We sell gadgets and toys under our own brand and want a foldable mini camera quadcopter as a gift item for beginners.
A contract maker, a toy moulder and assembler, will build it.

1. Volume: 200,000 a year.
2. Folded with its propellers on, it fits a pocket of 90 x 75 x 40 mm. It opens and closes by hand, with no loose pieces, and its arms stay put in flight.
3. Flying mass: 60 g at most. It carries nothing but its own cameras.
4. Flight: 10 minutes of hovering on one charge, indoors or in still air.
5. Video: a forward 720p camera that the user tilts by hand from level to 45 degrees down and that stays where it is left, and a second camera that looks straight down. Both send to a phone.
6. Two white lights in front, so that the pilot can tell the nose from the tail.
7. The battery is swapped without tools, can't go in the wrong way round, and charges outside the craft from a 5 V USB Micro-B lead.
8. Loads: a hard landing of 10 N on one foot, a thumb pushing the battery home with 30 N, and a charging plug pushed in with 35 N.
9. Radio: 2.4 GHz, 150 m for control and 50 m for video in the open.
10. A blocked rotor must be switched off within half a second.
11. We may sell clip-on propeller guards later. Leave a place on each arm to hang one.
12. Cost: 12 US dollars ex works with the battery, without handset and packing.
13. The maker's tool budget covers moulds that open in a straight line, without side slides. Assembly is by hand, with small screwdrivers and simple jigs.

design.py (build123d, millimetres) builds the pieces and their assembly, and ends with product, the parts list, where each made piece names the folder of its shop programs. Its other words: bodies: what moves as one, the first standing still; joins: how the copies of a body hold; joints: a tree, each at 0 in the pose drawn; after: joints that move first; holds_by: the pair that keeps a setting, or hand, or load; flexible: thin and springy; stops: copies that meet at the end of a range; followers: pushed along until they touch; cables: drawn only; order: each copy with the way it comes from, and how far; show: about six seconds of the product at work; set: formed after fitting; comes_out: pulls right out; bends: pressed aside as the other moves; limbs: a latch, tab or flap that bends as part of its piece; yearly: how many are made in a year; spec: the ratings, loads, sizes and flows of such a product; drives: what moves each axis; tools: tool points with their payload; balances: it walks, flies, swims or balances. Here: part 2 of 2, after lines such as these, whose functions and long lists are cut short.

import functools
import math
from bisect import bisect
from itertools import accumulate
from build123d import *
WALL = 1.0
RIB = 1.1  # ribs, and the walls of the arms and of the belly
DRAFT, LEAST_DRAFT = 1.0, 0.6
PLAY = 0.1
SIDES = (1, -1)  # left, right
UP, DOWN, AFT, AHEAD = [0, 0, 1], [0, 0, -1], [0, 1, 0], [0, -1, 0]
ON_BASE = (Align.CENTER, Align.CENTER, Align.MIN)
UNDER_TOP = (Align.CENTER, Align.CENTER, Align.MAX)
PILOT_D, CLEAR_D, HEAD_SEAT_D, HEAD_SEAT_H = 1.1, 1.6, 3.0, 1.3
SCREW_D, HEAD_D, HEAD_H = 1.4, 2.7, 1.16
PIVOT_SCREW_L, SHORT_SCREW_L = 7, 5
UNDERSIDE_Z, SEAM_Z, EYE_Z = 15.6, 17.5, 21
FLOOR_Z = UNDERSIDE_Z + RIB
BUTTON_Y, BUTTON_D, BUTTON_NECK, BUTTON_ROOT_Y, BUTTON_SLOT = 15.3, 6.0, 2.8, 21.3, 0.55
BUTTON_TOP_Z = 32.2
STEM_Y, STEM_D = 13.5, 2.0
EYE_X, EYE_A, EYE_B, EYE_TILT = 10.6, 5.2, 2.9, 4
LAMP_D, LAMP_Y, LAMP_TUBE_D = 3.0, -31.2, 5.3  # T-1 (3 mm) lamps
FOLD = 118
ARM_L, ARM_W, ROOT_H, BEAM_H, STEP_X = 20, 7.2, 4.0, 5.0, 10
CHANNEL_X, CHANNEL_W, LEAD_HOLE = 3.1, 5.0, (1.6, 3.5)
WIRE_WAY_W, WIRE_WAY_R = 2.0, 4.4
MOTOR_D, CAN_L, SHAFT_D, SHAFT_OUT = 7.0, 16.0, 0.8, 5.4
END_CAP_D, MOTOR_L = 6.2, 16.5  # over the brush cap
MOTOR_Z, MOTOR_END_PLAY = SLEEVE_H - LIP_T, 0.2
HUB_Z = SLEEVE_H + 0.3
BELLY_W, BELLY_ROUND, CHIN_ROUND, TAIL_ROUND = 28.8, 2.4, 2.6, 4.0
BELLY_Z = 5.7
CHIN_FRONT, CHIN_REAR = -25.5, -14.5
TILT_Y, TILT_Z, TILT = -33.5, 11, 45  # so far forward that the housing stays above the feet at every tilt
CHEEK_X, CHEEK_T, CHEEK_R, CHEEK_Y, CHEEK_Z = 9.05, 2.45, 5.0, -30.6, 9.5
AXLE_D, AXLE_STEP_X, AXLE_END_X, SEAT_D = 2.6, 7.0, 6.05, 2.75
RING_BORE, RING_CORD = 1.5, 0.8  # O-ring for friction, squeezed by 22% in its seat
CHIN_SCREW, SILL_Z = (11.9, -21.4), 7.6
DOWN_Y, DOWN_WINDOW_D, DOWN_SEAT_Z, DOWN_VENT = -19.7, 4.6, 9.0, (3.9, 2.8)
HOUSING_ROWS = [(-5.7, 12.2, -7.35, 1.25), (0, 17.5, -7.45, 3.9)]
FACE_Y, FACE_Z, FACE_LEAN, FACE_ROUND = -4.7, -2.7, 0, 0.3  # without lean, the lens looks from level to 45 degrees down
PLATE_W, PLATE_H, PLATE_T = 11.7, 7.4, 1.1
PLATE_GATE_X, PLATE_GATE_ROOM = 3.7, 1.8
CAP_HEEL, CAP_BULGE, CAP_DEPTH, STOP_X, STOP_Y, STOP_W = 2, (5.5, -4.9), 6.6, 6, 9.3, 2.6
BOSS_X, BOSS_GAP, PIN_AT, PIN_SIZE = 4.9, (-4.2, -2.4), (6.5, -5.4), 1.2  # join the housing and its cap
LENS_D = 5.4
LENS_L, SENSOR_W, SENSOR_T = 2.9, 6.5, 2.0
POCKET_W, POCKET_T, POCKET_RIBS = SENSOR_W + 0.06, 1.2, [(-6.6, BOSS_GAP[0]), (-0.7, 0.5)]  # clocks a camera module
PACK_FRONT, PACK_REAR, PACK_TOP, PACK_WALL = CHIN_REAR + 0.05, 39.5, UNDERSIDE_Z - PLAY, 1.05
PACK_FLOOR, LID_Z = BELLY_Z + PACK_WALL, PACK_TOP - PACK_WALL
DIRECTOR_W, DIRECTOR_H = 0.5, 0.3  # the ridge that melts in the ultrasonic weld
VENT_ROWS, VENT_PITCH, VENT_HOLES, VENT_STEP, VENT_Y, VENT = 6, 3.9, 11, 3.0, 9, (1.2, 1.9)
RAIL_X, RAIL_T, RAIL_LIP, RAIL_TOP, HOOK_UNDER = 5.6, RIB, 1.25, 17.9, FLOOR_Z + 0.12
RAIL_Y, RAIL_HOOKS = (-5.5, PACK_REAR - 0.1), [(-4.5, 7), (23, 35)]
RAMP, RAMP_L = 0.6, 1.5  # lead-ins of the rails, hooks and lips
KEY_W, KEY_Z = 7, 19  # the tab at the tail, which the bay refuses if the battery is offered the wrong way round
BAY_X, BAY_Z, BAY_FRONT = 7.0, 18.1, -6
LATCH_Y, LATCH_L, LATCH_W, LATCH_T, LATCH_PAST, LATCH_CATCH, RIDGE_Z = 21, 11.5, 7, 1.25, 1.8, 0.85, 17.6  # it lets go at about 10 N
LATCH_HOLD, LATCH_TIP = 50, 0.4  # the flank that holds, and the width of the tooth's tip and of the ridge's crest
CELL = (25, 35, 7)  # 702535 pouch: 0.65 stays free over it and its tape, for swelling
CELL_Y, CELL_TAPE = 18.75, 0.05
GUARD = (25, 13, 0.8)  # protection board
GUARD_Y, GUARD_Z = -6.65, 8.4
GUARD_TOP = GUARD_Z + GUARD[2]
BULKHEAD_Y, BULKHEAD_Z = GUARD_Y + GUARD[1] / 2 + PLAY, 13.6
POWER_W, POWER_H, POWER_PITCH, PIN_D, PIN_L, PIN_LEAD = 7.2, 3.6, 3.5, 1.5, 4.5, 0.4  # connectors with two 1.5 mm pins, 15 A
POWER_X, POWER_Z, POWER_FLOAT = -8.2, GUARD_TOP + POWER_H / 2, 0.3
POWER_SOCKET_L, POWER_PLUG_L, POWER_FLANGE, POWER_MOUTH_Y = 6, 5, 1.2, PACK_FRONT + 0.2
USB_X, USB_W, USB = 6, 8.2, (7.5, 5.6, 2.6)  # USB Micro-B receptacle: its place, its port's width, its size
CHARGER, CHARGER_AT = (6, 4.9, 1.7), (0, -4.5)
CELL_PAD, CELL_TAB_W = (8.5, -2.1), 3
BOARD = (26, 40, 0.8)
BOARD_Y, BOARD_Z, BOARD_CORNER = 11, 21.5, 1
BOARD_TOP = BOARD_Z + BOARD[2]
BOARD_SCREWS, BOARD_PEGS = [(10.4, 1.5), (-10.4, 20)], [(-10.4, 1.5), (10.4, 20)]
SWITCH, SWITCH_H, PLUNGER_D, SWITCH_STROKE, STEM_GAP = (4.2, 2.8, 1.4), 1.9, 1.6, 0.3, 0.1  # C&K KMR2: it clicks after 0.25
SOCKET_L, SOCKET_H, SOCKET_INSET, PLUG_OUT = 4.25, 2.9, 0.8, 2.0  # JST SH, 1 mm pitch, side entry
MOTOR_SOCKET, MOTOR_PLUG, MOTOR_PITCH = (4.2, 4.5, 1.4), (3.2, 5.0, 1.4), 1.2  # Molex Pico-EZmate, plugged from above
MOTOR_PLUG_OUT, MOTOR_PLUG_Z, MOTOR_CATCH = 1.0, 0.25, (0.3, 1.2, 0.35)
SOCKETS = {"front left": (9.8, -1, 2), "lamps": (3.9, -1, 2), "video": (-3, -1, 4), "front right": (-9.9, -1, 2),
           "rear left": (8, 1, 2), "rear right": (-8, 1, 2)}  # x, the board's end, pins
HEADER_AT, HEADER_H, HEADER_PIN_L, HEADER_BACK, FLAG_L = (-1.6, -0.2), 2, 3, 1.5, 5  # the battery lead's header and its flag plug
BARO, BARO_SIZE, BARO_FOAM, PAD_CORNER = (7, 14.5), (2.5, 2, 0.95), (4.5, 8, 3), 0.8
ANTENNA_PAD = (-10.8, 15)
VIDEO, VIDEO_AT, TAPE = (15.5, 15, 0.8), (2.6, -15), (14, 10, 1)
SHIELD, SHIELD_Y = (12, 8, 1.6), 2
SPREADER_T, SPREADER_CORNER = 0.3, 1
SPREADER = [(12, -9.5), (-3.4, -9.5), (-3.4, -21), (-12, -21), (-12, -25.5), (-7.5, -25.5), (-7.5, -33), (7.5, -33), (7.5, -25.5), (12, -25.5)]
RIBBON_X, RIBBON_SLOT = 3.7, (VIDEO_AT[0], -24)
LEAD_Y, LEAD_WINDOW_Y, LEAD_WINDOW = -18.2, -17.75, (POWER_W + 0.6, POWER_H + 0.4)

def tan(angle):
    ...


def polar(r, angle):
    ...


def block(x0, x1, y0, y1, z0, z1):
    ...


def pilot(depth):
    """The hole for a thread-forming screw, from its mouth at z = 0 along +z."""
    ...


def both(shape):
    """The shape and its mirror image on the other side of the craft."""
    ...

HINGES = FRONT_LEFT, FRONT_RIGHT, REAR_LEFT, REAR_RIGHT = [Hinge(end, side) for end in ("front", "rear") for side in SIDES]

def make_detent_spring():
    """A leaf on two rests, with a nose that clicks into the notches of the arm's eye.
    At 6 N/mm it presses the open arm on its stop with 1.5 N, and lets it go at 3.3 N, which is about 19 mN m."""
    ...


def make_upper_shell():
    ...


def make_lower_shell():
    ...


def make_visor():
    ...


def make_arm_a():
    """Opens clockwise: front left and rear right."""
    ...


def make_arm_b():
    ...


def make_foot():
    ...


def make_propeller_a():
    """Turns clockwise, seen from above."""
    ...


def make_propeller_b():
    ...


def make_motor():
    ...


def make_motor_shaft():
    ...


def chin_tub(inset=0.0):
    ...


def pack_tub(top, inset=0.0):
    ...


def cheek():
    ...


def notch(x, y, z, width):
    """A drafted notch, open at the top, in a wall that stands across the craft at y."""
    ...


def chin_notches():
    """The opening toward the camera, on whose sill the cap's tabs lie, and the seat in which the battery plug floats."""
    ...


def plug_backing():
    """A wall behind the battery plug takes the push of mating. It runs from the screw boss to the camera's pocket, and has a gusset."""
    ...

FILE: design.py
def sensor_lugs():
    """Four lugs clock the downward camera's square block, and leave the vents free."""
    with BuildPart() as lugs:
        with BuildSketch(Plane((0, DOWN_Y, DOWN_SEAT_Z + 1.4))):
            for start, length in ((0, 2 * DOWN_VENT[1] - 1.6), (90, 2 * DOWN_VENT[0] - 1.8)):
                with PolarLocations(POCKET_W / 2 + 0.015, 2, start):
                    Rectangle(POCKET_T, length, align=(Align.MIN, Align.CENTER))
        extrude(amount=BELLY_Z + RIB / 2 - DOWN_SEAT_Z - 1.4, taper=-LEAST_DRAFT)
        chamfer([e for e in lugs.edges().group_by(Axis.Z)[-1] if (e.center() - Vector(0, DOWN_Y, e.center().Z)).length < POCKET_W / 2 + PLAY], 0.3)
    return lugs.part


def chin_boss():
    with BuildPart() as boss:
        with BuildSketch(Plane.XY.offset(BELLY_Z)):
            with Locations((CHIN_SCREW[0] + 2, CHIN_SCREW[1])):
                SlotCenterToCenter(4, 3.2)
        extrude(amount=UNDERSIDE_Z - BELLY_Z, taper=LEAST_DRAFT)
        add(chin_tub(RIB / 2), mode=Mode.INTERSECT)
    return boss.part


def make_chin():
    with BuildPart() as chin:
        add(chin_tub())
        add(both(cheek()))
        add(chin_tub(RIB), mode=Mode.SUBTRACT)
        add(chin_notches(), mode=Mode.SUBTRACT)
        # Screw bosses, the battery plug's backing and the seat of the downward camera
        add([*both(chin_boss()), plug_backing(), sensor_lugs()])
        with Locations(*[Location((s * CHIN_SCREW[0], CHIN_SCREW[1], UNDERSIDE_Z), (180, 0, 0)) for s in SIDES]):
            add(pilot(SHORT_SCREW_L - RIB + 0.6), mode=Mode.SUBTRACT)
        with Locations((0, DOWN_Y, BELLY_Z)):
            Cone(LENS_D / 2 + 1.2, LENS_D / 2 + 1.1, DOWN_SEAT_Z - BELLY_Z, align=ON_BASE)
            # Window of the downward camera and four vents
            Cylinder(DOWN_WINDOW_D / 2, WALL, align=ON_BASE, mode=Mode.SUBTRACT)
            with Locations((0, 0, 0.8)):
                Cylinder(LENS_D / 2 + PLAY, DOWN_SEAT_Z - BELLY_Z, align=ON_BASE, mode=Mode.SUBTRACT)
            with GridLocations(2 * DOWN_VENT[0], 2 * DOWN_VENT[1], 2, 2):
                Cylinder(0.55, RIB + 0.5, align=ON_BASE, mode=Mode.SUBTRACT)
    return chin.part


FACE = Plane((0, FACE_Y, FACE_Z), x_dir=(1, 0, 0), z_dir=(0, *polar(1, 180 + FACE_LEAN)))  # the housing's front


def housing_body(inset=0.0):
    with BuildPart() as body:
        for y, width, bottom, top in HOUSING_ROWS:
            with BuildSketch(Plane.XZ.offset(-y)):
                with Locations((0, (bottom + top) / 2)):
                    RectangleRounded(width - 2 * inset, top - bottom - 2 * inset, 0.9 - 0.6 * inset)
        loft(ruled=True)
        split(bisect_by=FACE.offset(-inset / RIB * (LENS_L - 0.4)), keep=Keep.BOTTOM)
    return body.part


def camera_bosses(way, depth):
    """Along each side wall of the housing (way -1) or its cap (way 1): a boss for the axle's seat, and one for a locating pin."""
    with BuildPart() as bosses:
        with BuildSketch(Plane.XZ):
            for s in SIDES:
                for z, up in zip(BOSS_GAP, (Align.MAX, Align.MIN)):
                    with Locations((s * BOSS_X, z)):
                        Rectangle(4, 7, align=(Align.MIN if s > 0 else Align.MAX, up))
        extrude(amount=-way * depth, taper=-LEAST_DRAFT)
    return bosses.part


def axle_seats():
    """Blind seats for the cheeks' stub axles and their rings, half in the housing and half in the cap."""
    return both(Solid.make_cylinder(SEAT_D / 2, CHEEK_X, Plane.YZ.offset(AXLE_END_X - PLAY)))


def make_camera_housing():
    with BuildPart() as housing:
        add(housing_body())
        fillet(housing.faces().sort_by(Axis.Y)[0].edges(), FACE_ROUND)
        add(housing_body(RIB), mode=Mode.SUBTRACT)
        # Bosses, and four ribs whose ends clock the camera's square block
        add(camera_bosses(-1, LENS_L) & housing_body(RIB / 2))
        for low, high in POCKET_RIBS:
            add(both(block(POCKET_W / 2, BOSS_X + 0.5, -LENS_L, -0.6, low, high)))
        # Recess for the faceplate and hole for the lens
        with BuildSketch(FACE):
            RectangleRounded(PLATE_W + PLAY, PLATE_H + PLAY, 0.55)
        extrude(amount=-PLATE_T, taper=FACE_LEAN + DRAFT, mode=Mode.SUBTRACT)
        with BuildSketch(Plane.XZ.offset(-FACE_Y)):
            with Locations((0, FACE_Z)):
                Circle(LENS_D / 2 + 0.2)
                SlotCenterToCenter(2 * PLATE_GATE_X, PLATE_GATE_ROOM)
        extrude(amount=-LENS_L - 1, mode=Mode.SUBTRACT)
        add(axle_seats(), mode=Mode.SUBTRACT)
        # Two pins locate the cap
        with Locations(*[Location((s * PIN_AT[0], 0, PIN_AT[1]), (-90, 0, 0)) for s in SIDES]):
            Cylinder(PIN_SIZE / 2, PIN_SIZE, align=ON_BASE)
        chamfer(housing.edges().group_by(Axis.Y)[-1], 0.25)
    return housing.part


def cap_slope(inset=0.0):
    """The cap's sloping top, which meets the lower shell at full tilt."""
    normal = Vector(0, *polar(1, 90 - TILT))
    return Plane(normal * (UNDERSIDE_Z - TILT_Z - 0.02 - inset), z_dir=normal)


def cap_body(inset=0.0):
    _, width, bottom, top = HOUSING_ROWS[-1]
    with BuildPart() as body:
        with BuildSketch(Plane.YZ):
            with BuildLine():
                heel = (CAP_HEEL - inset / 4, bottom + inset + CAP_HEEL * tan(DRAFT))
                back = (CAP_DEPTH - inset, 0)
                ThreePointArc(heel, Vector(CAP_BULGE) - Vector(CAP_BULGE).normalized() * inset, back)
                Polyline(back, (back[0], top - inset - back[0] * tan(DRAFT)), (0, top - inset), (0, bottom + inset), heel)
            make_face()
        extrude(amount=width, both=True)
        split(bisect_by=cap_slope(inset), keep=Keep.BOTTOM)
        for s in SIDES:
            split(bisect_by=Plane((s * (width / 2 - inset), 0, 0), z_dir=(-s, -tan(DRAFT), 0)))
        if not inset:
            sides = body.faces().sort_by(Axis.X)
            fillet([e for face in (sides[0], sides[-1]) for e in face.edges() if e.center().Y > 0.01], 0.9)
    return body.part


def make_camera_cap():
    """The housing's back, with the other halves of the axles' seats and the stop tabs."""
    with BuildPart() as cap:
        add(both(block(STOP_X - STOP_W / 2, STOP_X + STOP_W / 2, CAP_DEPTH - 1.2, STOP_Y, SILL_Z + 0.02 - TILT_Z, TILT_Z)))
        split(bisect_by=cap_slope(), keep=Keep.BOTTOM)
        add(cap_body())
        add(cap_body(WALL), mode=Mode.SUBTRACT)
        add(camera_bosses(1, CAP_DEPTH) & cap_body(WALL / 2))
        add(axle_seats(), mode=Mode.SUBTRACT)
        with Locations(*[Location((s * PIN_AT[0], 0, PIN_AT[1]), (-90, 0, 0)) for s in SIDES]):
            Cylinder((PIN_SIZE + PLAY) / 2, PIN_SIZE + 0.3, align=ON_BASE, mode=Mode.SUBTRACT)
        # Slot for the ribbon
        add(block(-3.2, 3.2, 1, CAP_DEPTH + 1, FACE_Z, FACE_Z + 1.2), mode=Mode.SUBTRACT)
    return cap.part


def make_faceplate():
    with BuildPart() as plate:
        with BuildSketch():
            RectangleRounded(PLATE_W, PLATE_H, 0.5)
        extrude(amount=-PLATE_T, taper=FACE_LEAN + DRAFT)
        Cylinder(LENS_D / 2 + PLAY, PLATE_T, align=UNDER_TOP, mode=Mode.SUBTRACT)
        chamfer(plate.faces().sort_by(Axis.Z)[-1].inner_wires()[0].edges(), 0.25)
    return plate.part


def make_camera_module():
    """Sensor block and lens barrel; it looks along +z from the block's front."""
    with BuildPart() as module:
        Box(SENSOR_W, SENSOR_W, SENSOR_T, align=UNDER_TOP)
        Cylinder(LENS_D / 2, LENS_L - 1.3, align=ON_BASE)
    return module.part


def make_lens():
    with BuildPart() as lens:
        with BuildSketch(Plane.XZ):
            with BuildLine():
                Polyline((0, LENS_L - 0.4), (0, LENS_L - 1.3), (LENS_D / 2, LENS_L - 1.3), (LENS_D / 2, LENS_L - 0.9))
                TangentArc((0, LENS_L - 0.4), (LENS_D / 2, LENS_L - 0.9), tangent=(1, 0))
            make_face()
        revolve(axis=Axis.Z)
    return lens.part


def make_friction_ring():
    with BuildPart() as ring:
        Torus((RING_BORE + RING_CORD) / 2, RING_CORD / 2)
    return ring.part


# ---------------------------------------------------------------- the battery

PACK_PORTS = [(POWER_X, POWER_W + 0.4, POWER_H + 0.05), (USB_X, USB_W, 3.2)]  # x, width, height over the board
GUARD_RESTS = [(s * GUARD[0] / 2, GUARD_Y + y) for s in SIDES for y in (-4, 4)]
GUARD_PEGS = [(x, y) for x, y in GUARD_RESTS if x > 0 or y > GUARD_Y]  # the socket takes the fourth corner


def pack_ports():
    return [notch(x, PACK_FRONT - 0.1, GUARD_TOP - 0.3, width) for x, width, _ in PACK_PORTS]


def pack_vents():
    with BuildPart() as vents:
        with BuildSketch(Plane.XY.offset(BELLY_Z)):
            with Locations((0, VENT_Y)):
                with GridLocations(VENT_PITCH, VENT_STEP, VENT_ROWS, VENT_HOLES):
                    Rectangle(*VENT)
        extrude(amount=PACK_WALL)
    return vents.part


def bulkhead():
    """From side to side between the board and the cell: it takes the push of both plugs. The cell's tabs pass its two notches."""
    with BuildPart() as wall:
        with BuildSketch(Plane.YZ):
            with Locations((BULKHEAD_Y, PACK_FLOOR - 0.3)):
                Trapezoid(RIB, BULKHEAD_Z - PACK_FLOOR + 0.3, 90 - LEAST_DRAFT, align=(Align.MIN, Align.MIN))
        extrude(amount=BELLY_W / 2, both=True)
        fillet(wall.edges().group_by(Axis.Z)[-1].filter_by(Axis.X), 0.35)
        add(pack_tub(UNDERSIDE_Z, PACK_WALL / 2), mode=Mode.INTERSECT)
        add([notch(s * CELL_PAD[0], BULKHEAD_Y, GUARD_TOP + 0.4, CELL_TAB_W + 1) for s in SIDES], mode=Mode.SUBTRACT)
    return wall.part


def make_battery_case():
    with BuildPart() as case:
        add(pack_tub(LID_Z))
        add(pack_tub(UNDERSIDE_Z, PACK_WALL), mode=Mode.SUBTRACT)
        add(bulkhead())
        # Six grooves, each with a row of vents
        with BuildSketch(Plane.XY.offset(BELLY_Z)):
            with Locations((0, VENT_Y + 0.75)):
                with GridLocations(VENT_PITCH, 0, VENT_ROWS, 1):
                    SlotOverall((VENT_HOLES + 1) * VENT_STEP + 0.5, 1.8, rotation=90)
        extrude(amount=0.1, mode=Mode.SUBTRACT)
        add(pack_vents(), mode=Mode.SUBTRACT)
        # Ribs under and beside the protection board, and ports for its two sockets
        with Locations(*[(x + math.copysign(0.2, x), y, GUARD_Z) for x, y in GUARD_RESTS]):
            Box(2.2, RIB, GUARD_Z - PACK_FLOOR, align=UNDER_TOP)
        add(both(block(GUARD[0] / 2 + PLAY, BELLY_W / 2 - PACK_WALL + 0.1, GUARD_Y - RIB / 2, GUARD_Y + RIB / 2, PACK_FLOOR + 0.1, GUARD_TOP + 0.2)))
        add(pack_ports(), mode=Mode.SUBTRACT)
    return case.part


def hook_windows():
    """The mould's steel reaches the underside of each hook, and its lead-in, through these."""
    with BuildPart() as windows:
        with BuildSketch(Plane.YZ.offset(RAIL_X)):
            for y0, y1 in RAIL_HOOKS:
                Polygon((y0, LID_Z - 1), (y1, LID_Z - 1), (y1, HOOK_UNDER), (y0 + RAMP_L, HOOK_UNDER), (y0, HOOK_UNDER + RAMP), align=None)
        extrude(amount=RAIL_LIP)
    return [side for window in windows.solids() for side in both(window)]


def rail():
    """With a tapered nose and two hooks."""
    front, rear = RAIL_Y
    with BuildPart() as part:
        with BuildSketch(Plane.XY.offset(RAIL_TOP)):
            Polygon((RAIL_X - RAIL_T, front), (RAIL_X - RAMP, front), (RAIL_X, RAIL_HOOKS[0][0]), (RAIL_X, rear), (RAIL_X - RAIL_T, rear), align=None)
        extrude(amount=PACK_TOP - RAIL_TOP)
        split(bisect_by=Plane((0, RAIL_HOOKS[0][0], RAIL_TOP), z_dir=(0, RAMP, -1)))
        with BuildSketch(Plane.XY.offset(RAIL_TOP)):
            for y0, y1 in RAIL_HOOKS:
                Polygon((RAIL_X, y0), (RAIL_X + RAIL_LIP, y0 + RAMP_L), (RAIL_X + RAIL_LIP, y1), (RAIL_X, y1), align=None)
        extrude(amount=HOOK_UNDER - RAIL_TOP)
    return part.part


def weld_bead(inset, corners):
    """A ridge under the lid, that far inside its edge, all round but for the two ports. corners: its section, inward and up."""
    path = pack_tub(LID_Z, inset).faces().sort_by(Axis.Z)[-1].outer_wire()
    with BuildPart() as bead:
        with BuildSketch(Plane.YZ):
            with Locations((path.bounding_box().min.Y, LID_Z)):
                Polygon(*corners, align=None)
        sweep(path=path, transition=Transition.RIGHT)
        add(pack_ports(), mode=Mode.SUBTRACT)
    return bead.part


def make_battery_lid(welded=True):
    """Closes the case, and hangs the battery in the bay."""
    with BuildPart() as lid:
        add(pack_tub(PACK_TOP))
        split(bisect_by=Plane.XY.offset(LID_Z))
        # Rails, a wall across their rear ends with the key on it, and the ridge for the latch
        add(both(rail()))
        add(hook_windows(), mode=Mode.SUBTRACT)
        add(block(-RAIL_X, RAIL_X, RAIL_Y[1] - RIB, RAIL_Y[1], PACK_TOP, RAIL_TOP))
        with BuildSketch(Plane.XY.offset(RAIL_TOP)):
            with Locations((0, RAIL_Y[1] - RIB / 2)):
                Rectangle(KEY_W, RIB)
        extrude(amount=KEY_Z - RAIL_TOP, taper=DRAFT)
        with BuildSketch(Plane.YZ):
            crest = LATCH_Y - LATCH_TIP / 2 - LATCH_CATCH / tan(LATCH_HOLD) - 0.03
            foot, front, rear = RIDGE_Z - 1, crest - 1.9, crest + 1 / tan(LATCH_HOLD)
            Polygon((front, LID_Z + 0.5), (rear, LID_Z + 0.5), (rear, foot), (crest, RIDGE_Z), (crest - LATCH_TIP, RIDGE_Z), (front, foot), align=None)
        extrude(amount=RAIL_X - RAIL_T / 2, both=True)
        # Lips inside the case's walls, all clear of the cell; tabs over the ports, and pegs on the protection board
        inside, low = PACK_WALL + PLAY, LID_Z - 0.8
        lip = BELLY_W / 2 - inside
        add(both(block(lip - PACK_WALL, lip, PACK_FRONT + inside, BULKHEAD_Y - 0.5, low, LID_Z)))
        add(block(TAIL_ROUND - lip, lip - TAIL_ROUND, PACK_REAR - inside - PACK_WALL, PACK_REAR - inside, low, LID_Z))
        add([block(x - width / 2 + PLAY, x + width / 2 - PLAY, PACK_FRONT + 0.05, PACK_FRONT + 0.05 + RIB, GUARD_TOP + high, LID_Z) for x, width, high in PACK_PORTS])
        with Locations(*[(x - math.copysign(0.4, x), y, LID_Z) for x, y in GUARD_PEGS]):
            Cone(0.6, 0.7, LID_Z - GUARD_TOP, align=UNDER_TOP)
        # It is moulded with an energy director on its rim; the weld melts that, and it ends as a bead inside the case's wall
        if welded:
            add(weld_bead(PACK_WALL + 0.02, [(0, 0), (0, -DIRECTOR_W), (DIRECTOR_H, 0)]))
        else:
            add(weld_bead(PACK_WALL / 2, [(-DIRECTOR_W / 2, 0), (0, -DIRECTOR_H), (DIRECTOR_W / 2, 0)]))
    return lid.part


def make_cell():
    with BuildPart() as cell:
        Box(*CELL, align=ON_BASE)
        fillet(cell.edges(), 0.6)
    return cell.part


def make_protection_board():
    with BuildPart() as board:
        with BuildSketch():
            RectangleRounded(*GUARD[:2], BOARD_CORNER)
        extrude(amount=GUARD[2])
    return board.part


def power_pins(length, gap=0.0):
    """Two pointed pins along +z; with a gap, their bores with funnel mouths."""
    r = PIN_D / 2 + gap
    with BuildPart() as pins:
        with GridLocations(POWER_PITCH, 0, 2, 1):
            Cylinder(r, length, align=ON_BASE)
            if gap:
                Cone(r + PIN_LEAD, r, PIN_LEAD, align=ON_BASE)
        if not gap:
            chamfer(pins.edges().group_by(Axis.Z)[-1], PIN_LEAD)
    return pins.part


def make_battery_socket():
    """The battery's rails key it. Its mouth is at y = 0 and faces -y."""
    with BuildPart() as socket:
        Box(POWER_W, POWER_SOCKET_L, POWER_H, align=(Align.CENTER, Align.MIN, Align.CENTER))
        add(power_pins(PIN_L, 0.02), rotation=(-90, 0, 0), mode=Mode.SUBTRACT)
    return socket.part


def make_usb_socket():
    """Micro-B receptacle; its mouth is at y = 0 and faces -y."""
    width, length, high = USB
    with BuildPart() as socket:
        Box(*USB, align=(Align.CENTER, Align.MIN, Align.MIN))
        add(block(0.3 - width / 2, width / 2 - 0.3, 0, length - 1, 0.35, high - 0.35), mode=Mode.SUBTRACT)
        add(block(-1.8, 1.8, 0.6, length - 0.5, 1.3, 1.9))
    return socket.part


def make_charger():
    with BuildPart() as charger:
        Box(*CHARGER, align=ON_BASE)
    return charger.part


def make_battery_plug():
    """A panel plug with a flange above and below; its face is at y = 0, and its leads leave at the top."""
    with BuildPart() as plug:
        Box(POWER_W, POWER_PLUG_L, POWER_H, align=(Align.CENTER, Align.MAX, Align.CENTER))
        with Locations((0, -RIB - 2 * PLAY, 0)):
            Box(POWER_W, 1, POWER_H + 2 * POWER_FLANGE, align=(Align.CENTER, Align.MAX, Align.CENTER))
        add(power_pins(PIN_L), rotation=(-90, 0, 0))
    return plug.part


def make_power_header():
    """On the flight board. The wall behind its pins refuses a plug that is turned round."""
    with BuildPart() as header:
        add(block(-POWER_W / 2, POWER_W / 2, -HEADER_BACK, HEADER_BACK + 0.8, 0, HEADER_H))
        add(block(-POWER_W / 2, POWER_W / 2, HEADER_BACK + PLAY, HEADER_BACK + 0.8, HEADER_H, HEADER_H + POWER_H))
        with Locations((0, 0, HEADER_H)):
            add(power_pins(HEADER_PIN_L))
    return header.part


def make_power_plug():
    """The flag plug at the other end of the battery plug's leads, which leave it toward -y."""
    with BuildPart() as plug:
        with Locations((0, HEADER_BACK, 0)):
            Box(POWER_W, FLAG_L, POWER_H, align=(Align.CENTER, Align.MAX, Align.MIN))
        add(power_pins(HEADER_PIN_L + PLAY, -0.01), mode=Mode.SUBTRACT)
    return plug.part


# ---------------------------------------------------------------- electronics and screws


def make_flight_board():
    with BuildPart() as board:
        with BuildSketch():
            RectangleRounded(*BOARD[:2], BOARD_CORNER)
            with Locations(*[(x, y - BOARD_Y) for x, y in BOARD_SCREWS + BOARD_PEGS]):
                Circle(CLEAR_D / 2, mode=Mode.SUBTRACT)
        extrude(amount=BOARD[2])
    return board.part


def make_socket(pins=2):
    """JST SH header, side entry; its mouth is at y = 0 and faces -y."""
    with BuildPart() as socket:
        Box(pins + 2, SOCKET_L, SOCKET_H, align=(Align.CENTER, Align.MIN, Align.MIN))
        add(block(-(pins + 1.1) / 2, (pins + 1.1) / 2, 0, 3, 0.45, SOCKET_H - 0.45), mode=Mode.SUBTRACT)
    return socket.part

def make_plug(pins=2):
    with BuildPart() as plug:
        add(block(-(pins + 1.14) / 2, (pins + 1.14) / 2, 0, 3, 0.45, SOCKET_H - 0.45))
        add(block(-(pins + 1.4) / 2, (pins + 1.4) / 2, -PLUG_OUT, 0, 0.1, SOCKET_H - 0.1))
    return plug.part


def plug_catches(gap=0.0):
    """Two bumps on the header's walls, which the plug clicks under."""
    out, length, high = MOTOR_CATCH
    return both(block(MOTOR_PLUG[0] / 2 - out - gap, MOTOR_SOCKET[0] / 2, 1 - gap, 1 + length + gap, MOTOR_SOCKET[2] - high - gap, MOTOR_SOCKET[2] + 10 * gap))


def make_motor_socket():
    """Open at the top, and at y = 0, where the leads leave."""
    width, length, high = MOTOR_PLUG
    with BuildPart() as socket:
        Box(*MOTOR_SOCKET, align=(Align.CENTER, Align.MIN, Align.MIN))
        add(block(-width / 2, width / 2, 0, length - MOTOR_PLUG_OUT, MOTOR_PLUG_Z, MOTOR_PLUG_Z + high), mode=Mode.SUBTRACT)
        add(plug_catches())
    return socket.part


def make_motor_plug():
    with BuildPart() as plug:
        with Locations((0, -MOTOR_PLUG_OUT, MOTOR_PLUG_Z)):
            Box(*MOTOR_PLUG, align=(Align.CENTER, Align.MIN, Align.MIN))
        add(plug_catches(0.03), mode=Mode.SUBTRACT)
    return plug.part


def make_video_module():
    """Wi-Fi camera board with its shield and the two ribbon sockets."""
    with BuildPart() as module:
        with BuildSketch():
            RectangleRounded(*VIDEO[:2], 1)
        extrude(amount=VIDEO[2])
        with Locations((0, SHIELD_Y, VIDEO[2])):
            Box(*SHIELD, align=ON_BASE)
        with Locations(*[(s * RIBBON_X, 1.8 - VIDEO[1] / 2, VIDEO[2]) for s in SIDES]):
            Box(7, 3, 1.1, align=ON_BASE)
    return module.part


def make_heat_spreader():
    """Stuck on the video module's shield, in the air from the intake: with it 10 cm2 shed the 0.9 W at a rise of about 45 K."""
    with BuildPart() as plate:
        with BuildSketch() as outline:
            Polygon(*SPREADER, align=None)
            fillet(outline.vertices(), SPREADER_CORNER)
        extrude(amount=SPREADER_T)
    return plate.part


def make_switch():
    with BuildPart() as switch:
        Box(*SWITCH, align=ON_BASE)
        with Locations((0, 0, SWITCH[2])):
            Cylinder(PLUNGER_D / 2 + 0.03, 0.5 + SWITCH_STROKE, align=UNDER_TOP, mode=Mode.SUBTRACT)
    return switch.part


def make_switch_plunger():
    with BuildPart() as plunger:
        with Locations((0, 0, SWITCH[2] - 0.5)):
            Cylinder(PLUNGER_D / 2, SWITCH_H - SWITCH[2] + 0.5, align=ON_BASE)
    return plunger.part


def make_barometer():
    with BuildPart() as sensor:
        Box(*BARO_SIZE, align=ON_BASE)
    return sensor.part


def foam_pad(size):
    with BuildPart() as pad:
        with BuildSketch():
            RectangleRounded(*size[:2], PAD_CORNER)
        extrude(amount=size[2])
    return pad.part


def make_barometer_foam():
    return foam_pad(BARO_FOAM)


def make_video_pad():
    return foam_pad(TAPE)


def make_lamp():
    with BuildPart() as lamp:
        Cylinder(1.9, 1, align=ON_BASE)
        Cylinder(LAMP_D / 2, 5.16, align=ON_BASE)
        fillet(lamp.edges().group_by(Axis.Z)[-1], LAMP_D / 2 - 0.05)
        with GridLocations(2.5, 0, 2, 1):
            Box(0.5, 0.5, 4, align=UNDER_TOP)
    return lamp.part


def make_screw(length):
    with BuildPart() as screw:
        with BuildSketch(Plane.XZ):
            Polygon((0, -length), (0.15, -length), (SCREW_D / 2, 1.12 - length), (SCREW_D / 2, 0), (HEAD_D / 2, 0), (HEAD_D / 2, 0.67), (0.95, HEAD_H), (0, HEAD_H), align=None)
        revolve(axis=Axis.Z)
        with Locations((0, 0, HEAD_H)):
            with PolarLocations(0, 2, 0, 180):
                Box(1.5, 0.35, 0.6, align=UNDER_TOP, mode=Mode.SUBTRACT)
    return screw.part


# ---------------------------------------------------------------- places

A_HINGES, B_HINGES = (FRONT_LEFT, REAR_RIGHT), (FRONT_RIGHT, REAR_LEFT)
BLADE_ANGLE = {"front left": 74, "rear left": 77, "front right": 106, "rear right": 103}
CAMERA = Pos(0, TILT_Y, TILT_Z)
FRONT_MODULE = CAMERA * FACE.offset(0.4 - LENS_L).location
DOWN_MODULE = Location((0, DOWN_Y, DOWN_SEAT_Z), (180, 0, 0))
RING_X = AXLE_STEP_X - RING_CORD / 2 - PLAY / 2
VIDEO_Z = FLOOR_Z + TAPE[2]
HEADER = Pos(*HEADER_AT, BOARD_TOP)


def propeller_place(hinge):
    return Location(hinge.pod.position + Vector(0, 0, HUB_Z), (0, 0, BLADE_ANGLE[hinge.name]))


def socket_place(name):
    x, end, _ = SOCKETS[name]
    return Location((x, BOARD_Y + end * (BOARD[1] / 2 - SOCKET_INSET), BOARD_TOP), (0, 0, 90 + 90 * end))


# ---------------------------------------------------------------- wiring


def spot(body, place, point, way):
    """A cable's point and heading, given in the frame of place."""
    at = (place * Pos(*point)).position
    return [body, [round(v, 2) for v in at], [round(v, 3) for v in ((place * Pos(*point) * Pos(*way)).position - at).normalized()]]


def fixed(point, way, body="frame"):
    return spot(body, Location(), point, way)


def at_plug(name, pole):
    """The last two points of a lead that ends in that plug; pole counts from the plug's middle."""
    pitch, out, z = (1, PLUG_OUT, SOCKET_H / 2) if name in ("lamps", "video") else (MOTOR_PITCH, MOTOR_PLUG_OUT, MOTOR_PLUG_Z + MOTOR_PLUG[2] / 2)
    return [spot("frame", socket_place(name), (pole * pitch, -out - more, z), (0, 1, 0)) for more in (1, 0)]


def motor_lead(hinge, pole):
    """From the motor's rear cap up beside the can, along the arm, up through its own hole, round the shoulder's boss and into the body."""
    body, y, cap = f"{hinge.name} arm", 0.6 * pole, MOTOR_Z - MOTOR_L
    rise, hole = ARM_L - (MOTOR_D / 2 + WIRE_WAY_R) / 2, CHANNEL_X + LEAD_HOLE[0] / 2
    tier = -hinge.hand * y
    over = hinge.slot_z + 1 + tier
    in_arm = [((ARM_L - 1.2, y, cap), (-1, 0, -0.6)), ((ARM_L - 2.5, y, cap - 0.45), (-1, 0, 0)), ((rise, y, cap + 1.05), (0, 0, 1)),
              ((rise, y, 0.3), (0, 0, 1)), ((rise - 1.7, y, 2), (-1, 0, 0)), ((hole + 1.7, y, 1.7), (-1, 0, 0)),
              ((hole, y, 3.4), (0, 0, 1)), ((hole - 0.3, y + hinge.hand * 1.7, over - hinge.z), (-0.4, hinge.hand, 0))]
    points = [spot(body, hinge.arm, *p) for p in in_arm]
    points.append(spot("frame", hinge.fork, (-6.5, hinge.hand * 1.8, over), (-1, -hinge.hand * 0.2, 0)))
    s, z = hinge.side, BOARD_TOP + SOCKET_H / 2 + tier
    if hinge.y < 0:
        slack = [((s * 15.4, -22, z - 0.8), AHEAD), ((s * 13.4, -24, z - 0.8), (-s, 0, 0)), ((s * 11.4, -22, z - 0.8), AFT), ((s * 11.4, -16, z - 0.8), AFT)]
    else:
        slack = [((s * 12, 30.5, z + 0.6), AFT), ((s * 12, 35.5, z + 0.3), AFT), ((s * 10, 37.5, z), (-s, 0, 0)), ((s * 8, 35.5, z), AHEAD)]
    return points + [fixed(*p) for p in slack] + at_plug(hinge.name, pole)


def lamp_lead(side, pole):
    x, y = side * EYE_X + 2.5 * pole, LAMP_Y + 4
    z = BOARD_TOP + 1.5 + 0.6 * side + 0.6 * pole
    return [fixed((x, y, EYE_Z), (0, 1, 0)), fixed((x * 0.8, y + 3.5, z), (-side, 0.6, 0.3)), fixed((SOCKETS["lamps"][0] + pole, -16, z), (0, 1, -0.2)), *at_plug("lamps", pole)]


def video_lead(pole):
    x, y = SOCKETS["video"][0] + pole, VIDEO_AT[1] - 0.7 - 0.8 * pole
    return [fixed((VIDEO_AT[0] - VIDEO[0] / 2 + 0.7, y, VIDEO_Z + VIDEO[2]), (0, 0, 1)), fixed((x * 0.3 - 3.1, y, BOARD_TOP - 1), (0.2 + 0.1 * pole, 0.1, 1)), *at_plug("video", pole)]


def battery_lead(pole):
    """Up from the battery plug through the floor, and in one wide bend to the flag plug."""
    x, end, over = POWER_X + pole * POWER_PITCH, HEADER_AT[0] + pole * POWER_PITCH, BOARD_TOP + HEADER_H + POWER_H - 1.2
    return [fixed((x, LEAD_Y, POWER_Z + POWER_H / 2), UP), fixed((x, LEAD_Y, over - 5.5), UP), fixed((x + 2.6, LEAD_Y + 4.8, over), (0.55, 1, 0)),
            fixed((end, HEADER_AT[1] + HEADER_BACK - FLAG_L, over), AFT)]


def cell_tab(side):
    x = side * CELL_PAD[0]
    return [fixed((x, CELL_Y - CELL[1] / 2, GUARD_TOP + 1.2), AHEAD, "battery"), fixed((x, CELL_PAD[1], GUARD_TOP + 0.1), AHEAD, "battery")]


def ribbon_end(side):
    """Up through the floor and into one of the video module's sockets."""
    x, y = VIDEO_AT[0] + RIBBON_X * side, RIBBON_SLOT[1]
    return [fixed((x, y, FLOOR_Z - 0.5), (0, 0, 1)), fixed((x, VIDEO_AT[1] - VIDEO[1] / 2 + 0.3, VIDEO_Z + VIDEO[2] + 0.55), (0, 1, 0))]


if __name__ == "__main__":
    arm_a, arm_b, foot, motor, shaft = make_arm_a(), make_arm_b(), make_foot(), make_motor(), make_motor_shaft()
    prop_a, prop_b, module, lens, ring = make_propeller_a(), make_propeller_b(), make_camera_module(), make_lens(), make_friction_ring()
    lamp, long_screw, short_screw = make_lamp(), make_screw(PIVOT_SCREW_L), make_screw(SHORT_SCREW_L)
    spring, motor_socket, motor_plug = make_detent_spring(), make_motor_socket(), make_motor_plug()
    assembly = Compound(children=[
        Location() * make_lower_shell(),  # Lower shell-1
        Location() * make_upper_shell(),  # Upper shell-1
        Location() * make_visor(),  # Visor-1
        *[Location((s * EYE_X, LAMP_Y, EYE_Z), (90, 0, 0)) * lamp for s in SIDES],  # Lamp
        *[hinge.arm * arm_a for hinge in A_HINGES],  # Arm A
        *[hinge.arm * arm_b for hinge in B_HINGES],  # Arm B
        *[hinge.pod * foot for hinge in HINGES],  # Foot
        *[hinge.spring * spring for hinge in HINGES],  # Detent spring
        *[hinge.pod * Pos(0, 0, MOTOR_Z) * motor for hinge in A_HINGES],  # Motor A
        *[hinge.pod * Pos(0, 0, MOTOR_Z) * motor for hinge in B_HINGES],  # Motor B
        *[hinge.pod * Pos(0, 0, MOTOR_Z) * shaft for hinge in A_HINGES],  # Motor shaft A
        *[hinge.pod * Pos(0, 0, MOTOR_Z) * shaft for hinge in B_HINGES],  # Motor shaft B
        *[propeller_place(hinge) * prop_a for hinge in A_HINGES],  # Propeller A
        *[propeller_place(hinge) * prop_b for hinge in B_HINGES],  # Propeller B
        *[Location((hinge.x, hinge.y, hinge.seat_z), (180, 0, 0)) * long_screw for hinge in HINGES],  # Pivot screw
        Location() * make_chin(),  # Chin-1
        *[Pos(s * CHIN_SCREW[0], CHIN_SCREW[1], FLOOR_Z) * short_screw for s in SIDES],  # Chin screw
        CAMERA * make_camera_housing(),  # Camera housing-1
        CAMERA * make_camera_cap(),  # Camera cap-1
        CAMERA * FACE.location * make_faceplate(),  # Faceplate-1
        FRONT_MODULE * module,  # Front camera-1
        FRONT_MODULE * lens,  # Front lens-1
        DOWN_MODULE * module,  # Downward camera-1
        DOWN_MODULE * lens,  # Downward lens-1
        *[CAMERA * Location((s * RING_X, 0, 0), (0, 90, 0)) * ring for s in SIDES],  # Friction ring
        Pos(*VIDEO_AT, FLOOR_Z) * Pos(0, 1, 0) * make_video_pad(),  # Video pad-1
        Pos(*VIDEO_AT, VIDEO_Z) * make_video_module(),  # Video module-1
        Pos(0, 0, VIDEO_Z + VIDEO[2] + SHIELD[2]) * make_heat_spreader(),  # Heat spreader-1
        Pos(0, BOARD_Y, BOARD_Z) * make_flight_board(),  # Flight board-1
        *[Pos(x, y, BOARD_TOP) * short_screw for x, y in BOARD_SCREWS],  # Board screw
        Pos(*BARO, BOARD_TOP) * make_barometer(),  # Barometer-1
        Pos(*BARO, BOARD_TOP) * make_barometer_foam(),  # Barometer foam-1
        Pos(0, STEM_Y, BOARD_TOP) * make_switch(),  # Power switch-1
        Pos(0, STEM_Y, BOARD_TOP) * make_switch_plunger(),  # Switch plunger-1
        HEADER * make_power_header(),  # Power header-1
        HEADER * Pos(0, 0, HEADER_H) * make_power_plug(),  # Power plug-1
        *[socket_place(hinge.name) * motor_socket for hinge in HINGES],  # Motor socket
        *[socket_place(hinge.name) * motor_plug for hinge in HINGES],  # Motor plug
        socket_place("lamps") * make_socket(),  # Lamp socket-1
        socket_place("lamps") * make_plug(),  # Lamp plug-1
        socket_place("video") * make_socket(4),  # Video socket-1
        socket_place("video") * make_plug(4),  # Video plug-1
        Pos(POWER_X, CHIN_REAR, POWER_Z) * make_battery_plug(),  # Battery plug-1
        Location() * make_battery_case(),  # Battery case-1
        Location() * make_battery_lid(),  # Battery lid-1
        Pos(0, CELL_Y, PACK_FLOOR + CELL_TAPE) * make_cell(),  # Cell-1
        Pos(0, GUARD_Y, GUARD_Z) * make_protection_board(),  # Protection board-1
        Pos(POWER_X, POWER_MOUTH_Y, POWER_Z) * make_battery_socket(),  # Battery socket-1
        Pos(USB_X, POWER_MOUTH_Y, GUARD_TOP) * make_usb_socket(),  # USB socket-1
        Pos(*CHARGER_AT, GUARD_TOP) * make_charger(),  # Charger-1
    ])

# ---------------------------------------------------------------- the product

SHELL = {"material": "ABS", "finish": "#e4e5e7 plastic"}
BLACK = {"material": "ABS", "finish": "#141416 plastic"}
BLADE = {"material": "PP", "finish": "#48494c plastic"}
MOTORS = {kind: f"coreless motor 716, 3.7 V 50000 rpm, 1.3 ohm, {way}" for kind, way in (("A", "clockwise"), ("B", "anticlockwise"))}
POWER_PINS, PUSH_SWITCH = "2 poles at 3.5, 1.5 mm pins, 15 A", "tactile switch C&K KMR211, 1.2 N"
FRONT_CAMERA, DOWN_CAMERA = "camera module 720p, 110 deg lens, with ribbon", "camera module, downward, with ribbon"

ARM_OF = {h.name: f"Arm {'A' if h.hand > 0 else 'B'}-{1 if h.y < 0 else 2}" for h in HINGES}
MOTOR_OF, SHAFT_OF, PROP_OF = ({name: copy.replace("Arm", kind) for name, copy in ARM_OF.items()} for kind in ("Motor", "Motor shaft", "Propeller"))
FOOT_OF, SPRING_OF = ({h.name: f"{kind}-{k}" for k, h in enumerate(HINGES, 1)} for kind in ("Foot", "Detent spring"))
SOCKET_COPIES = [*(f"Motor socket-{k}" for k in range(1, len(HINGES) + 1)), "Lamp socket-1", "Video socket-1"]
PLUG_COPIES = [copy.replace("socket", "plug") for copy in SOCKET_COPIES]
CAMERA_COPIES = ["Camera housing-1", "Camera cap-1", "Faceplate-1", "Front camera-1", "Front lens-1"]
OPEN, ASIDE = {f"{h.name} fold": FOLD for h in HINGES}, 90
LEAD_FINISH = {1: ("red plastic", "blue plastic"), -1: ("white plastic", "black plastic")}  # pin 1 (plus) and pin 2 of each motor's plug


def put(copies, way=None, travel=None):
    return {"put": copies if isinstance(copies, list) else [copies], **({"from": list(way), "travel": travel} if way else {})}


def clear_of(rear):
    front = rear.name.replace("rear", "front")
    return {f"{front} fold": FOLD, f"{front} rotor": ASIDE}


product = {
    "name": "Folding mini camera quadcopter",
    "yearly": 200000,
    "pieces": {
        "Lower shell": {"folder": "lower_shell", **SHELL},
        "Upper shell": {"folder": "upper_shell", **SHELL},
        "Visor": {"folder": "visor", **BLACK},
        "Arm A": {"folder": "arm_a", **SHELL},
        "Arm B": {"folder": "arm_b", **SHELL},
        "Foot": {"folder": "foot", **SHELL, "material": "PP"},
        "Detent spring": {"folder": "detent_spring", "material": "acetal (POM)", "finish": "white plastic", "flexible": True},
        "Propeller A": {"folder": "propeller_a", **BLADE},
        "Propeller B": {"folder": "propeller_b", **BLADE},
        "Chin": {"folder": "chin", **SHELL},
        "Camera housing": {"folder": "camera_housing", **SHELL},
        "Camera cap": {"folder": "camera_cap", **SHELL},
        "Faceplate": {"folder": "faceplate", **BLACK},
        "Battery case": {"folder": "battery_case", **SHELL},
        "Battery lid": {"folder": "battery_lid", **SHELL, "set": True},
        "Flight board": {"folder": "flight_board", "material": "FR4", "finish": "green"},
        "Protection board": {"folder": "protection_board", "material": "FR4", "finish": "green"},
        "Barometer foam": {"folder": "barometer_foam", "material": "foam", "finish": "black foam"},
        "Video pad": {"folder": "video_pad", "material": "foam", "finish": "black foam"},
        "Heat spreader": {"folder": "heat_spreader", "material": "aluminium 1050-H14", "finish": "aluminium"},
        **{f"Motor {k}": {"bought": name, "finish": "nickel", "material": "steel", "grams": 2.49} for k, name in MOTORS.items()},
        **{f"Motor shaft {k}": {"bought": name, "finish": "stainless steel", "material": "steel", "grams": 0.07} for k, name in MOTORS.items()},
        "Front camera": {"bought": FRONT_CAMERA, "finish": "black plastic", "grams": 0.4},
        "Front lens": {"bought": FRONT_CAMERA, "finish": "#1d3f36 plastic", "material": "glass", "grams": 0.05},
        "Downward camera": {"bought": DOWN_CAMERA, "finish": "black plastic", "grams": 0.4},
        "Downward lens": {"bought": DOWN_CAMERA, "finish": "#1d3f36 plastic", "material": "glass", "grams": 0.05},
        "Video module": {"bought": "Wi-Fi video module for two cameras, 3.7 V 0.9 W", "finish": "#1f4f8f plastic", "grams": 1.3},
        "Barometer": {"bought": "pressure sensor BMP280", "finish": "stainless steel", "grams": 0.01},
        "Lamp": {"bought": "LED 3", "finish": "clear"},
        "Cell": {"bought": "lithium polymer pouch cell 702535, 3.7 V 500 mAh 25C", "finish": "aluminium", "grams": 12},
        "Battery socket": {"bought": f"battery socket, {POWER_PINS}", "finish": "black plastic", "grams": 0.35},
        "USB socket": {"bought": "USB Micro-B receptacle, shell legs soldered through the board", "finish": "stainless steel", "grams": 0.25},
        "Charger": {"bought": "linear charger TP4056, 4.2 V, set to 0.25 A", "finish": "black plastic", "grams": 0.08},
        "Battery plug": {"bought": f"battery panel plug with AWG 22 leads, {POWER_PINS}", "finish": "black plastic", "grams": 0.6},
        "Power plug": {"bought": f"keyed flag plug, {POWER_PINS}", "finish": "black plastic", "grams": 0.3},
        "Power header": {"bought": f"keyed header, {POWER_PINS}", "finish": "black plastic", "grams": 0.25},
        "Power switch": {"bought": PUSH_SWITCH, "finish": "stainless steel", "grams": 0.04},
        "Switch plunger": {"bought": PUSH_SWITCH, "finish": "black plastic", "grams": 0.01},
        "Motor socket": {"bought": "Molex Pico-EZmate header 78171-0002, 3 A", "finish": "#efe8d6 plastic", "grams": 0.03},
        "Motor plug": {"bought": "Molex Pico-EZmate plug 78172-0002, 3 A", "finish": "black plastic", "grams": 0.03},
        "Lamp socket": {"bought": "JST SH header SM02B-SRSS-TB", "finish": "#efe8d6 plastic", "grams": 0.05},
        "Lamp plug": {"bought": "JST SH plug SHR-02V-S", "finish": "white plastic", "grams": 0.04},
        "Video socket": {"bought": "JST SH header SM04B-SRSS-TB", "finish": "#efe8d6 plastic", "grams": 0.08},
        "Video plug": {"bought": "JST SH plug SHR-04V-S", "finish": "white plastic", "grams": 0.06},
        "Friction ring": {"bought": f"ORING {RING_BORE}x{RING_CORD}"},
        "Pivot screw": {"bought": f"TAPPING {SCREW_D}x{PIVOT_SCREW_L}"},
        "Chin screw": {"bought": f"TAPPING {SCREW_D}x{SHORT_SCREW_L}"},
        "Board screw": {"bought": f"TAPPING {SCREW_D}x{SHORT_SCREW_L}"},
    },
    "bodies": {
        "frame": ["Lower shell-1"],
        **{f"{name} arm": [ARM_OF[name], FOOT_OF[name], MOTOR_OF[name]] for name in ARM_OF},
        **{f"{name} propeller": [PROP_OF[name], SHAFT_OF[name]] for name in ARM_OF},
        "camera": CAMERA_COPIES,
        "plunger": ["Switch plunger-1"],
        "battery": ["Battery case-1", "Battery lid-1", "Cell-1", "Protection board-1", "Battery socket-1", "USB socket-1", "Charger-1"],
    },
    "joins": [
        # Each motor is gripped by four crush ribs, between the sleeve's lip and the foot
        *[[MOTOR_OF[name], ARM_OF[name], "press"] for name in ARM_OF],
        *[[FOOT_OF[name], ARM_OF[name], "snap"] for name in ARM_OF],
        *[[PROP_OF[name], SHAFT_OF[name], "press"] for name in ARM_OF],
        *[[f"Lamp-{k}", "Visor-1", "glue"] for k in (1, 2)],
        ["Faceplate-1", "Camera housing-1", "glue"], ["Front camera-1", "Camera housing-1", "glue"], ["Camera cap-1", "Camera housing-1", "glue"],
        ["Downward camera-1", "Chin-1", "glue"],
        # The cameras come with their lenses screwed in, focused and glued
        *[[f"{name} lens-1", f"{name} camera-1", "glue"] for name in ("Front", "Downward")],
        # These three are stuck with double-sided tape
        ["Video pad-1", "Lower shell-1", "glue"], ["Video module-1", "Video pad-1", "glue"], ["Cell-1", "Battery case-1", "glue"],
        # Thermal transfer tape
        ["Heat spreader-1", "Video module-1", "glue"],
        # The open-cell pad has a lane of adhesive at each end, on the board; its bare middle, 4 long, is pressed over the barometer's port
        ["Barometer foam-1", "Flight board-1", "glue"],
        *[[copy, "Flight board-1", "solder"] for copy in [*SOCKET_COPIES, "Barometer-1", "Power header-1", "Power switch-1"]], *[[copy, "Protection board-1", "solder"] for copy in ("Battery socket-1", "USB socket-1", "Charger-1")],
        # The plugs hold by their makers' own catches and contact springs, and come out by hand
        *[[plug, socket, "snap" if "Motor" in plug else "press"] for plug, socket in zip(PLUG_COPIES, SOCKET_COPIES)],
        ["Power plug-1", "Power header-1", "press"],
        # Ultrasonic weld: the lid is moulded with an energy director, which melts flat
        ["Battery lid-1", "Battery case-1", "weld"],
    ],
    "joints": [
        *[{"name": f"{h.name} fold", "type": "hinge", "on": "frame", "moves": f"{h.name} arm", "at": [h.x, h.y, h.z], "axis": [0, 0, -h.hand], "range": [0, FOLD],
           "holds_by": [SPRING_OF[h.name], ARM_OF[h.name]], **({"after": clear_of(h)} if h.y > 0 else {})} for h in HINGES],
        *[{"name": f"{h.name} rotor", "type": "hinge", "on": f"{h.name} arm", "moves": f"{h.name} propeller", "at": list(propeller_place(h).position),
           "axis": [0, 0, -h.hand], "after": OPEN} for h in HINGES],
        {"name": "camera tilt", "type": "hinge", "on": "frame", "moves": "camera", "at": [0, TILT_Y, TILT_Z], "axis": [1, 0, 0], "range": [0, TILT],
         "holds_by": ["Friction ring-1", "Camera housing-1"]},
        {"name": "battery slide", "type": "slide", "on": "frame", "moves": "battery", "at": [0, LATCH_Y, RAIL_TOP], "axis": AFT, "range": [0, 56], "comes_out": True,
         "holds_by": ["Lower shell-1", "Battery lid-1"]},
        {"name": "power switch", "type": "slide", "on": "frame", "moves": "plunger", "at": [0, STEM_Y, BOARD_TOP + SWITCH_H], "axis": DOWN, "range": [0, SWITCH_STROKE]},
    ],
    "stops": [
        *[{"joint": f"{name} fold", "at": at, "between": [ARM_OF[name], "Upper shell-1"]} for name in ARM_OF for at in (0, FOLD)],
        {"joint": "camera tilt", "at": 0, "between": ["Camera cap-1", "Chin-1"]},
        {"joint": "camera tilt", "at": TILT, "between": ["Camera cap-1", "Lower shell-1"]},
        {"joint": "battery slide", "at": 0, "between": ["Battery case-1", "Chin-1"]},
    ],
    "limbs": [
        {"name": "battery latch", "of": "Lower shell-1", "box": [[-LATCH_W / 2 - 0.3, LATCH_Y - LATCH_L, RIDGE_Z - LATCH_CATCH - 0.1], [LATCH_W / 2 + 0.3, LATCH_Y + LATCH_PAST + 0.3, BAY_Z + LATCH_T + 0.1]],
         "at": [0, LATCH_Y - LATCH_L, BAY_Z + LATCH_T / 2], "axis": [1, 0, 0], "range": [0, 4.8]},
        {"name": "power button", "of": "Upper shell-1", "at": [0, BUTTON_ROOT_Y, BUTTON_TOP_Z - WALL / 2], "axis": [1, 0, 0], "range": [0, 2.6],
         "box": [[-BUTTON_D / 2 - 0.05, BUTTON_Y - BUTTON_D / 2 - 0.05, BOARD_TOP], [BUTTON_D / 2 + 0.05, BUTTON_ROOT_Y, BUTTON_TOP_Z + 0.5]]},
    ],
    "followers": [{"joint": "battery latch", "between": ["battery latch", "Battery lid-1"], "toward": -1},
                  {"joint": "power switch", "between": ["Switch plunger-1", "power button"], "toward": -1}],
    "bends": [[SPRING_OF[name], ARM_OF[name]] for name in ARM_OF],
    # 716 motor, 0.66 mN m an ampere, 2.85 A stalled on 3.7 V. With its propeller it lifts 13 g at 1.0 A and 18600 rpm; hovering at 54 g takes 13.5 g.
    "drives": [{"joint": f"{name} rotor", "by": [MOTOR_OF[name], SHAFT_OF[name]], "rated": 0.00062, "peak": 0.0018, "speed": 140000} for name in ARM_OF],
    "tools": [{"on": "Front lens-1", "at": list((CAMERA * FACE.location).position), "payload_kg": 0}],
    "balances": True,
    # Rails: VBAT, 3.7 V from the cell's tabs through the protection board, the battery plug, two AWG 22 leads and the power plug, all for 15 A:
    #        3.6 A hovering, 6.5 A at full throttle, and 11.7 A at most while all four motors start or stall;
    #        +3V0 from the regulator on the flight board, 60 mA, for the processor, radio, inertial sensor and barometer; it holds down to 3.05 V.
    # Motors: one MOSFET (specified from 3 V at its gate) and one diode each on the flight board, reached by a pair of leads through the arm's root and a two-pole plug.
    # Stall: the processor reads a 3 milliohm shunt in the battery's return, and stops all motors when its mean over 0.3 s is 0.5 A more than the throttle asks.
    #        Through two resistors at each MOSFET it also reads the motor's voltage between pulses, and stops all when one generates none for 0.3 s.
    # Lamps: one MOSFET and a resistor on the flight board, four leads in one two-pole plug, 20 mA.
    # Video module: switched VBAT, ground and a serial pair in the four-pole plug, 0.25 A; each camera on its own ribbon.
    # Stop: the button and the handset's emergency stop turn all four MOSFETs off through the processor; only pulling the battery isolates them.
    # Charging: 5 V from the Micro-B socket through the linear charger on the battery's board, 0.25 A.
    # The battery's own board cuts off at over-charge, deep discharge and short circuit (15 to 19 A). The antennas are soldered.
    "cables": [
        *[{"d": 0.5, "finish": finish, "through": motor_lead(h, pole)} for h in HINGES for pole, finish in zip((-0.5, 0.5), LEAD_FINISH[h.hand])],
        *[{"d": 0.5, "finish": finish, "through": lamp_lead(s, pole)} for s in SIDES for pole, finish in ((-0.5, "red plastic"), (0.5, "black plastic"))],
        *[{"d": 0.5, "finish": f"{colour} plastic", "through": video_lead(k - 1.5)} for k, colour in enumerate(("red", "black", "yellow", "white"))],
        *[{"d": 1.6, "finish": f"{colour} rubber", "through": battery_lead(pole)} for pole, colour in ((-0.5, "red"), (0.5, "black"))],
        *[{"d": 0.2, "finish": "nickel", "through": cell_tab(s)} for s in SIDES],
        {"d": 0.2, "finish": "#b8741a plastic", "through": [spot("camera", FRONT_MODULE, (0, 0, -SENSOR_T), (0, 0, -1)), spot("camera", CAMERA, (0, CAP_DEPTH, FACE_Z + 0.6), (0, 1, 0)),
                                                            fixed((-0.5, RIBBON_SLOT[1] - 0.4, UNDERSIDE_Z - 3.5), UP), *ribbon_end(-1)]},
        {"d": 0.2, "finish": "#b8741a plastic", "through": [spot("frame", DOWN_MODULE, (1.5, 0, -SENSOR_T), (0, 0.5, -1)), fixed((4.5, -22, UNDERSIDE_Z - 2), (0.6, -1, 0.3)), *ribbon_end(1)]},
        # Antennas, about a quarter wave long
        {"d": 0.6, "finish": "white plastic", "through": [fixed((*ANTENNA_PAD, BOARD_TOP), UP), fixed((-9.5, 18.5, 27.6), (0.2, 1, 0)), fixed((-6, 32, 28), (0.4, 1, 0)), fixed((2, 36.5, 28), (1, 0, 0))]},
        {"d": 0.6, "finish": "black plastic", "through": [fixed((VIDEO_AT[0] - VIDEO[0] / 2 + 0.9, -18.4, VIDEO_Z + VIDEO[2]), UP), fixed((-4.2, -18.6, 24), UP),
                                                          fixed((0, -19, 27.2), (1, 0, 0)), fixed((7.5, -16, 27), (0.3, 1, 0)), fixed((8.5, -6, 27), AFT)]},
    ],
    "order": [
        *[{"group": name, "steps": [put(ARM_OF[name]), put([MOTOR_OF[name], SHAFT_OF[name]], DOWN, 22), put(FOOT_OF[name], DOWN, 12)]} for name in ARM_OF],
        {"group": "camera", "steps": [put("Camera housing-1"), put(["Front camera-1", "Front lens-1"], -FACE.z_dir, 12), put("Faceplate-1", FACE.z_dir, 4)]},
        # The cap and the housing close round the cheeks' stub axles
        {"group": "chin", "steps": [put("Chin-1"), put("Friction ring-1", [-1, 0, 0], 3), put("Friction ring-2", [1, 0, 0], 3), put(["Downward camera-1", "Downward lens-1"], UP, 12),
                                    put("Battery plug-1", UP, 9), {"put": ["Camera cap-1"], "path": [[0, 1.6, 0], [0, 0, 14]]}, put("@camera", AHEAD, 8)]},
        {"group": "board", "steps": [put("Flight board-1"), put([*SOCKET_COPIES, "Barometer-1", "Power header-1"], UP, 4), put(["Power switch-1", "Switch plunger-1"], UP, 4),
                                     put("Barometer foam-1", UP, 4)]},
        {"group": "visor", "steps": [put("Visor-1"), put(["Lamp-1", "Lamp-2"], AFT, 7)]},
        {"group": "guard", "steps": [put("Protection board-1"), put(["Battery socket-1", "USB socket-1", "Charger-1"], UP, 4)]},
        {"group": "battery", "steps": [put("Battery case-1"), put("@guard", UP, 8), put("Cell-1", UP, 10), put("Battery lid-1", UP, 8)]},
        put("Lower shell-1"),
        put("@chin", DOWN, 8),
        put(["Chin screw-1", "Chin screw-2"], UP, 10),
        put("Video pad-1", UP, 8),
        put("Video module-1", UP, 8),
        put("Heat spreader-1", UP, 8),
        put(list(SPRING_OF.values()), UP, 8),
        put("@board", UP, 6),
        put(["Board screw-1", "Board screw-2"], UP, 8),
        *[put(f"@{name}", UP, 36) for name in ARM_OF],
        put("@visor", UP, 8),
        put([copy for copy in PLUG_COPIES if "Motor" in copy], UP, 4),
        put(["Lamp plug-1", "Video plug-1"], AHEAD, 4),
        put("Power plug-1", UP, 5),
        put("Upper shell-1", UP, 20),
        put([f"Pivot screw-{k}" for k in range(1, 5)], DOWN, 10),
        put("@battery", AFT, 56),
        put([PROP_OF["front left"], PROP_OF["front right"]], UP, 8),
        put([PROP_OF["rear left"], PROP_OF["rear right"]], UP, 8),
    ],
    "show": [
        {"move": {name: FOLD for name in OPEN if "front" in name}, "seconds": 1},
        {"move": {f"{name} rotor": ASIDE for name in ARM_OF if "front" in name}, "seconds": 0.3},
        {"move": {name: FOLD for name in OPEN if "rear" in name}, "seconds": 1},
        {"move": {f"{name} rotor": ASIDE for name in ARM_OF}, "light": True, "seconds": 0.3},
        {"move": {f"{name} rotor": 1080 for name in ARM_OF}, "seconds": 1.4, "steady": True},
        {"move": {**{f"{name} rotor": 2160 for name in ARM_OF}, "camera tilt": TILT}, "seconds": 1.2, "steady": True},
        {"move": {**{f"{name} rotor": 3240 for name in ARM_OF}, "camera tilt": 0}, "seconds": 1.2, "steady": True},
    ],
    "spec": {"grams": 54, "size": [None, 80, 37], "volts": 3.7, "watts": 13, "run_hours": 0.17,
             # A hard landing on one foot; a thumb that pushes the battery on a stubbed pin; the most that a Micro-USB plug may need
             "loads": [*[{"on": FOOT_OF[name], "newtons": 10, "way": UP} for name in ("front left", "rear right")],
                       {"on": "Battery plug-1", "newtons": 30, "way": AHEAD},
                       {"on": "Protection board-1", "newtons": 35, "way": AFT, "at": [USB_X, GUARD_Y - GUARD[1] / 2, GUARD_TOP]}]},
}
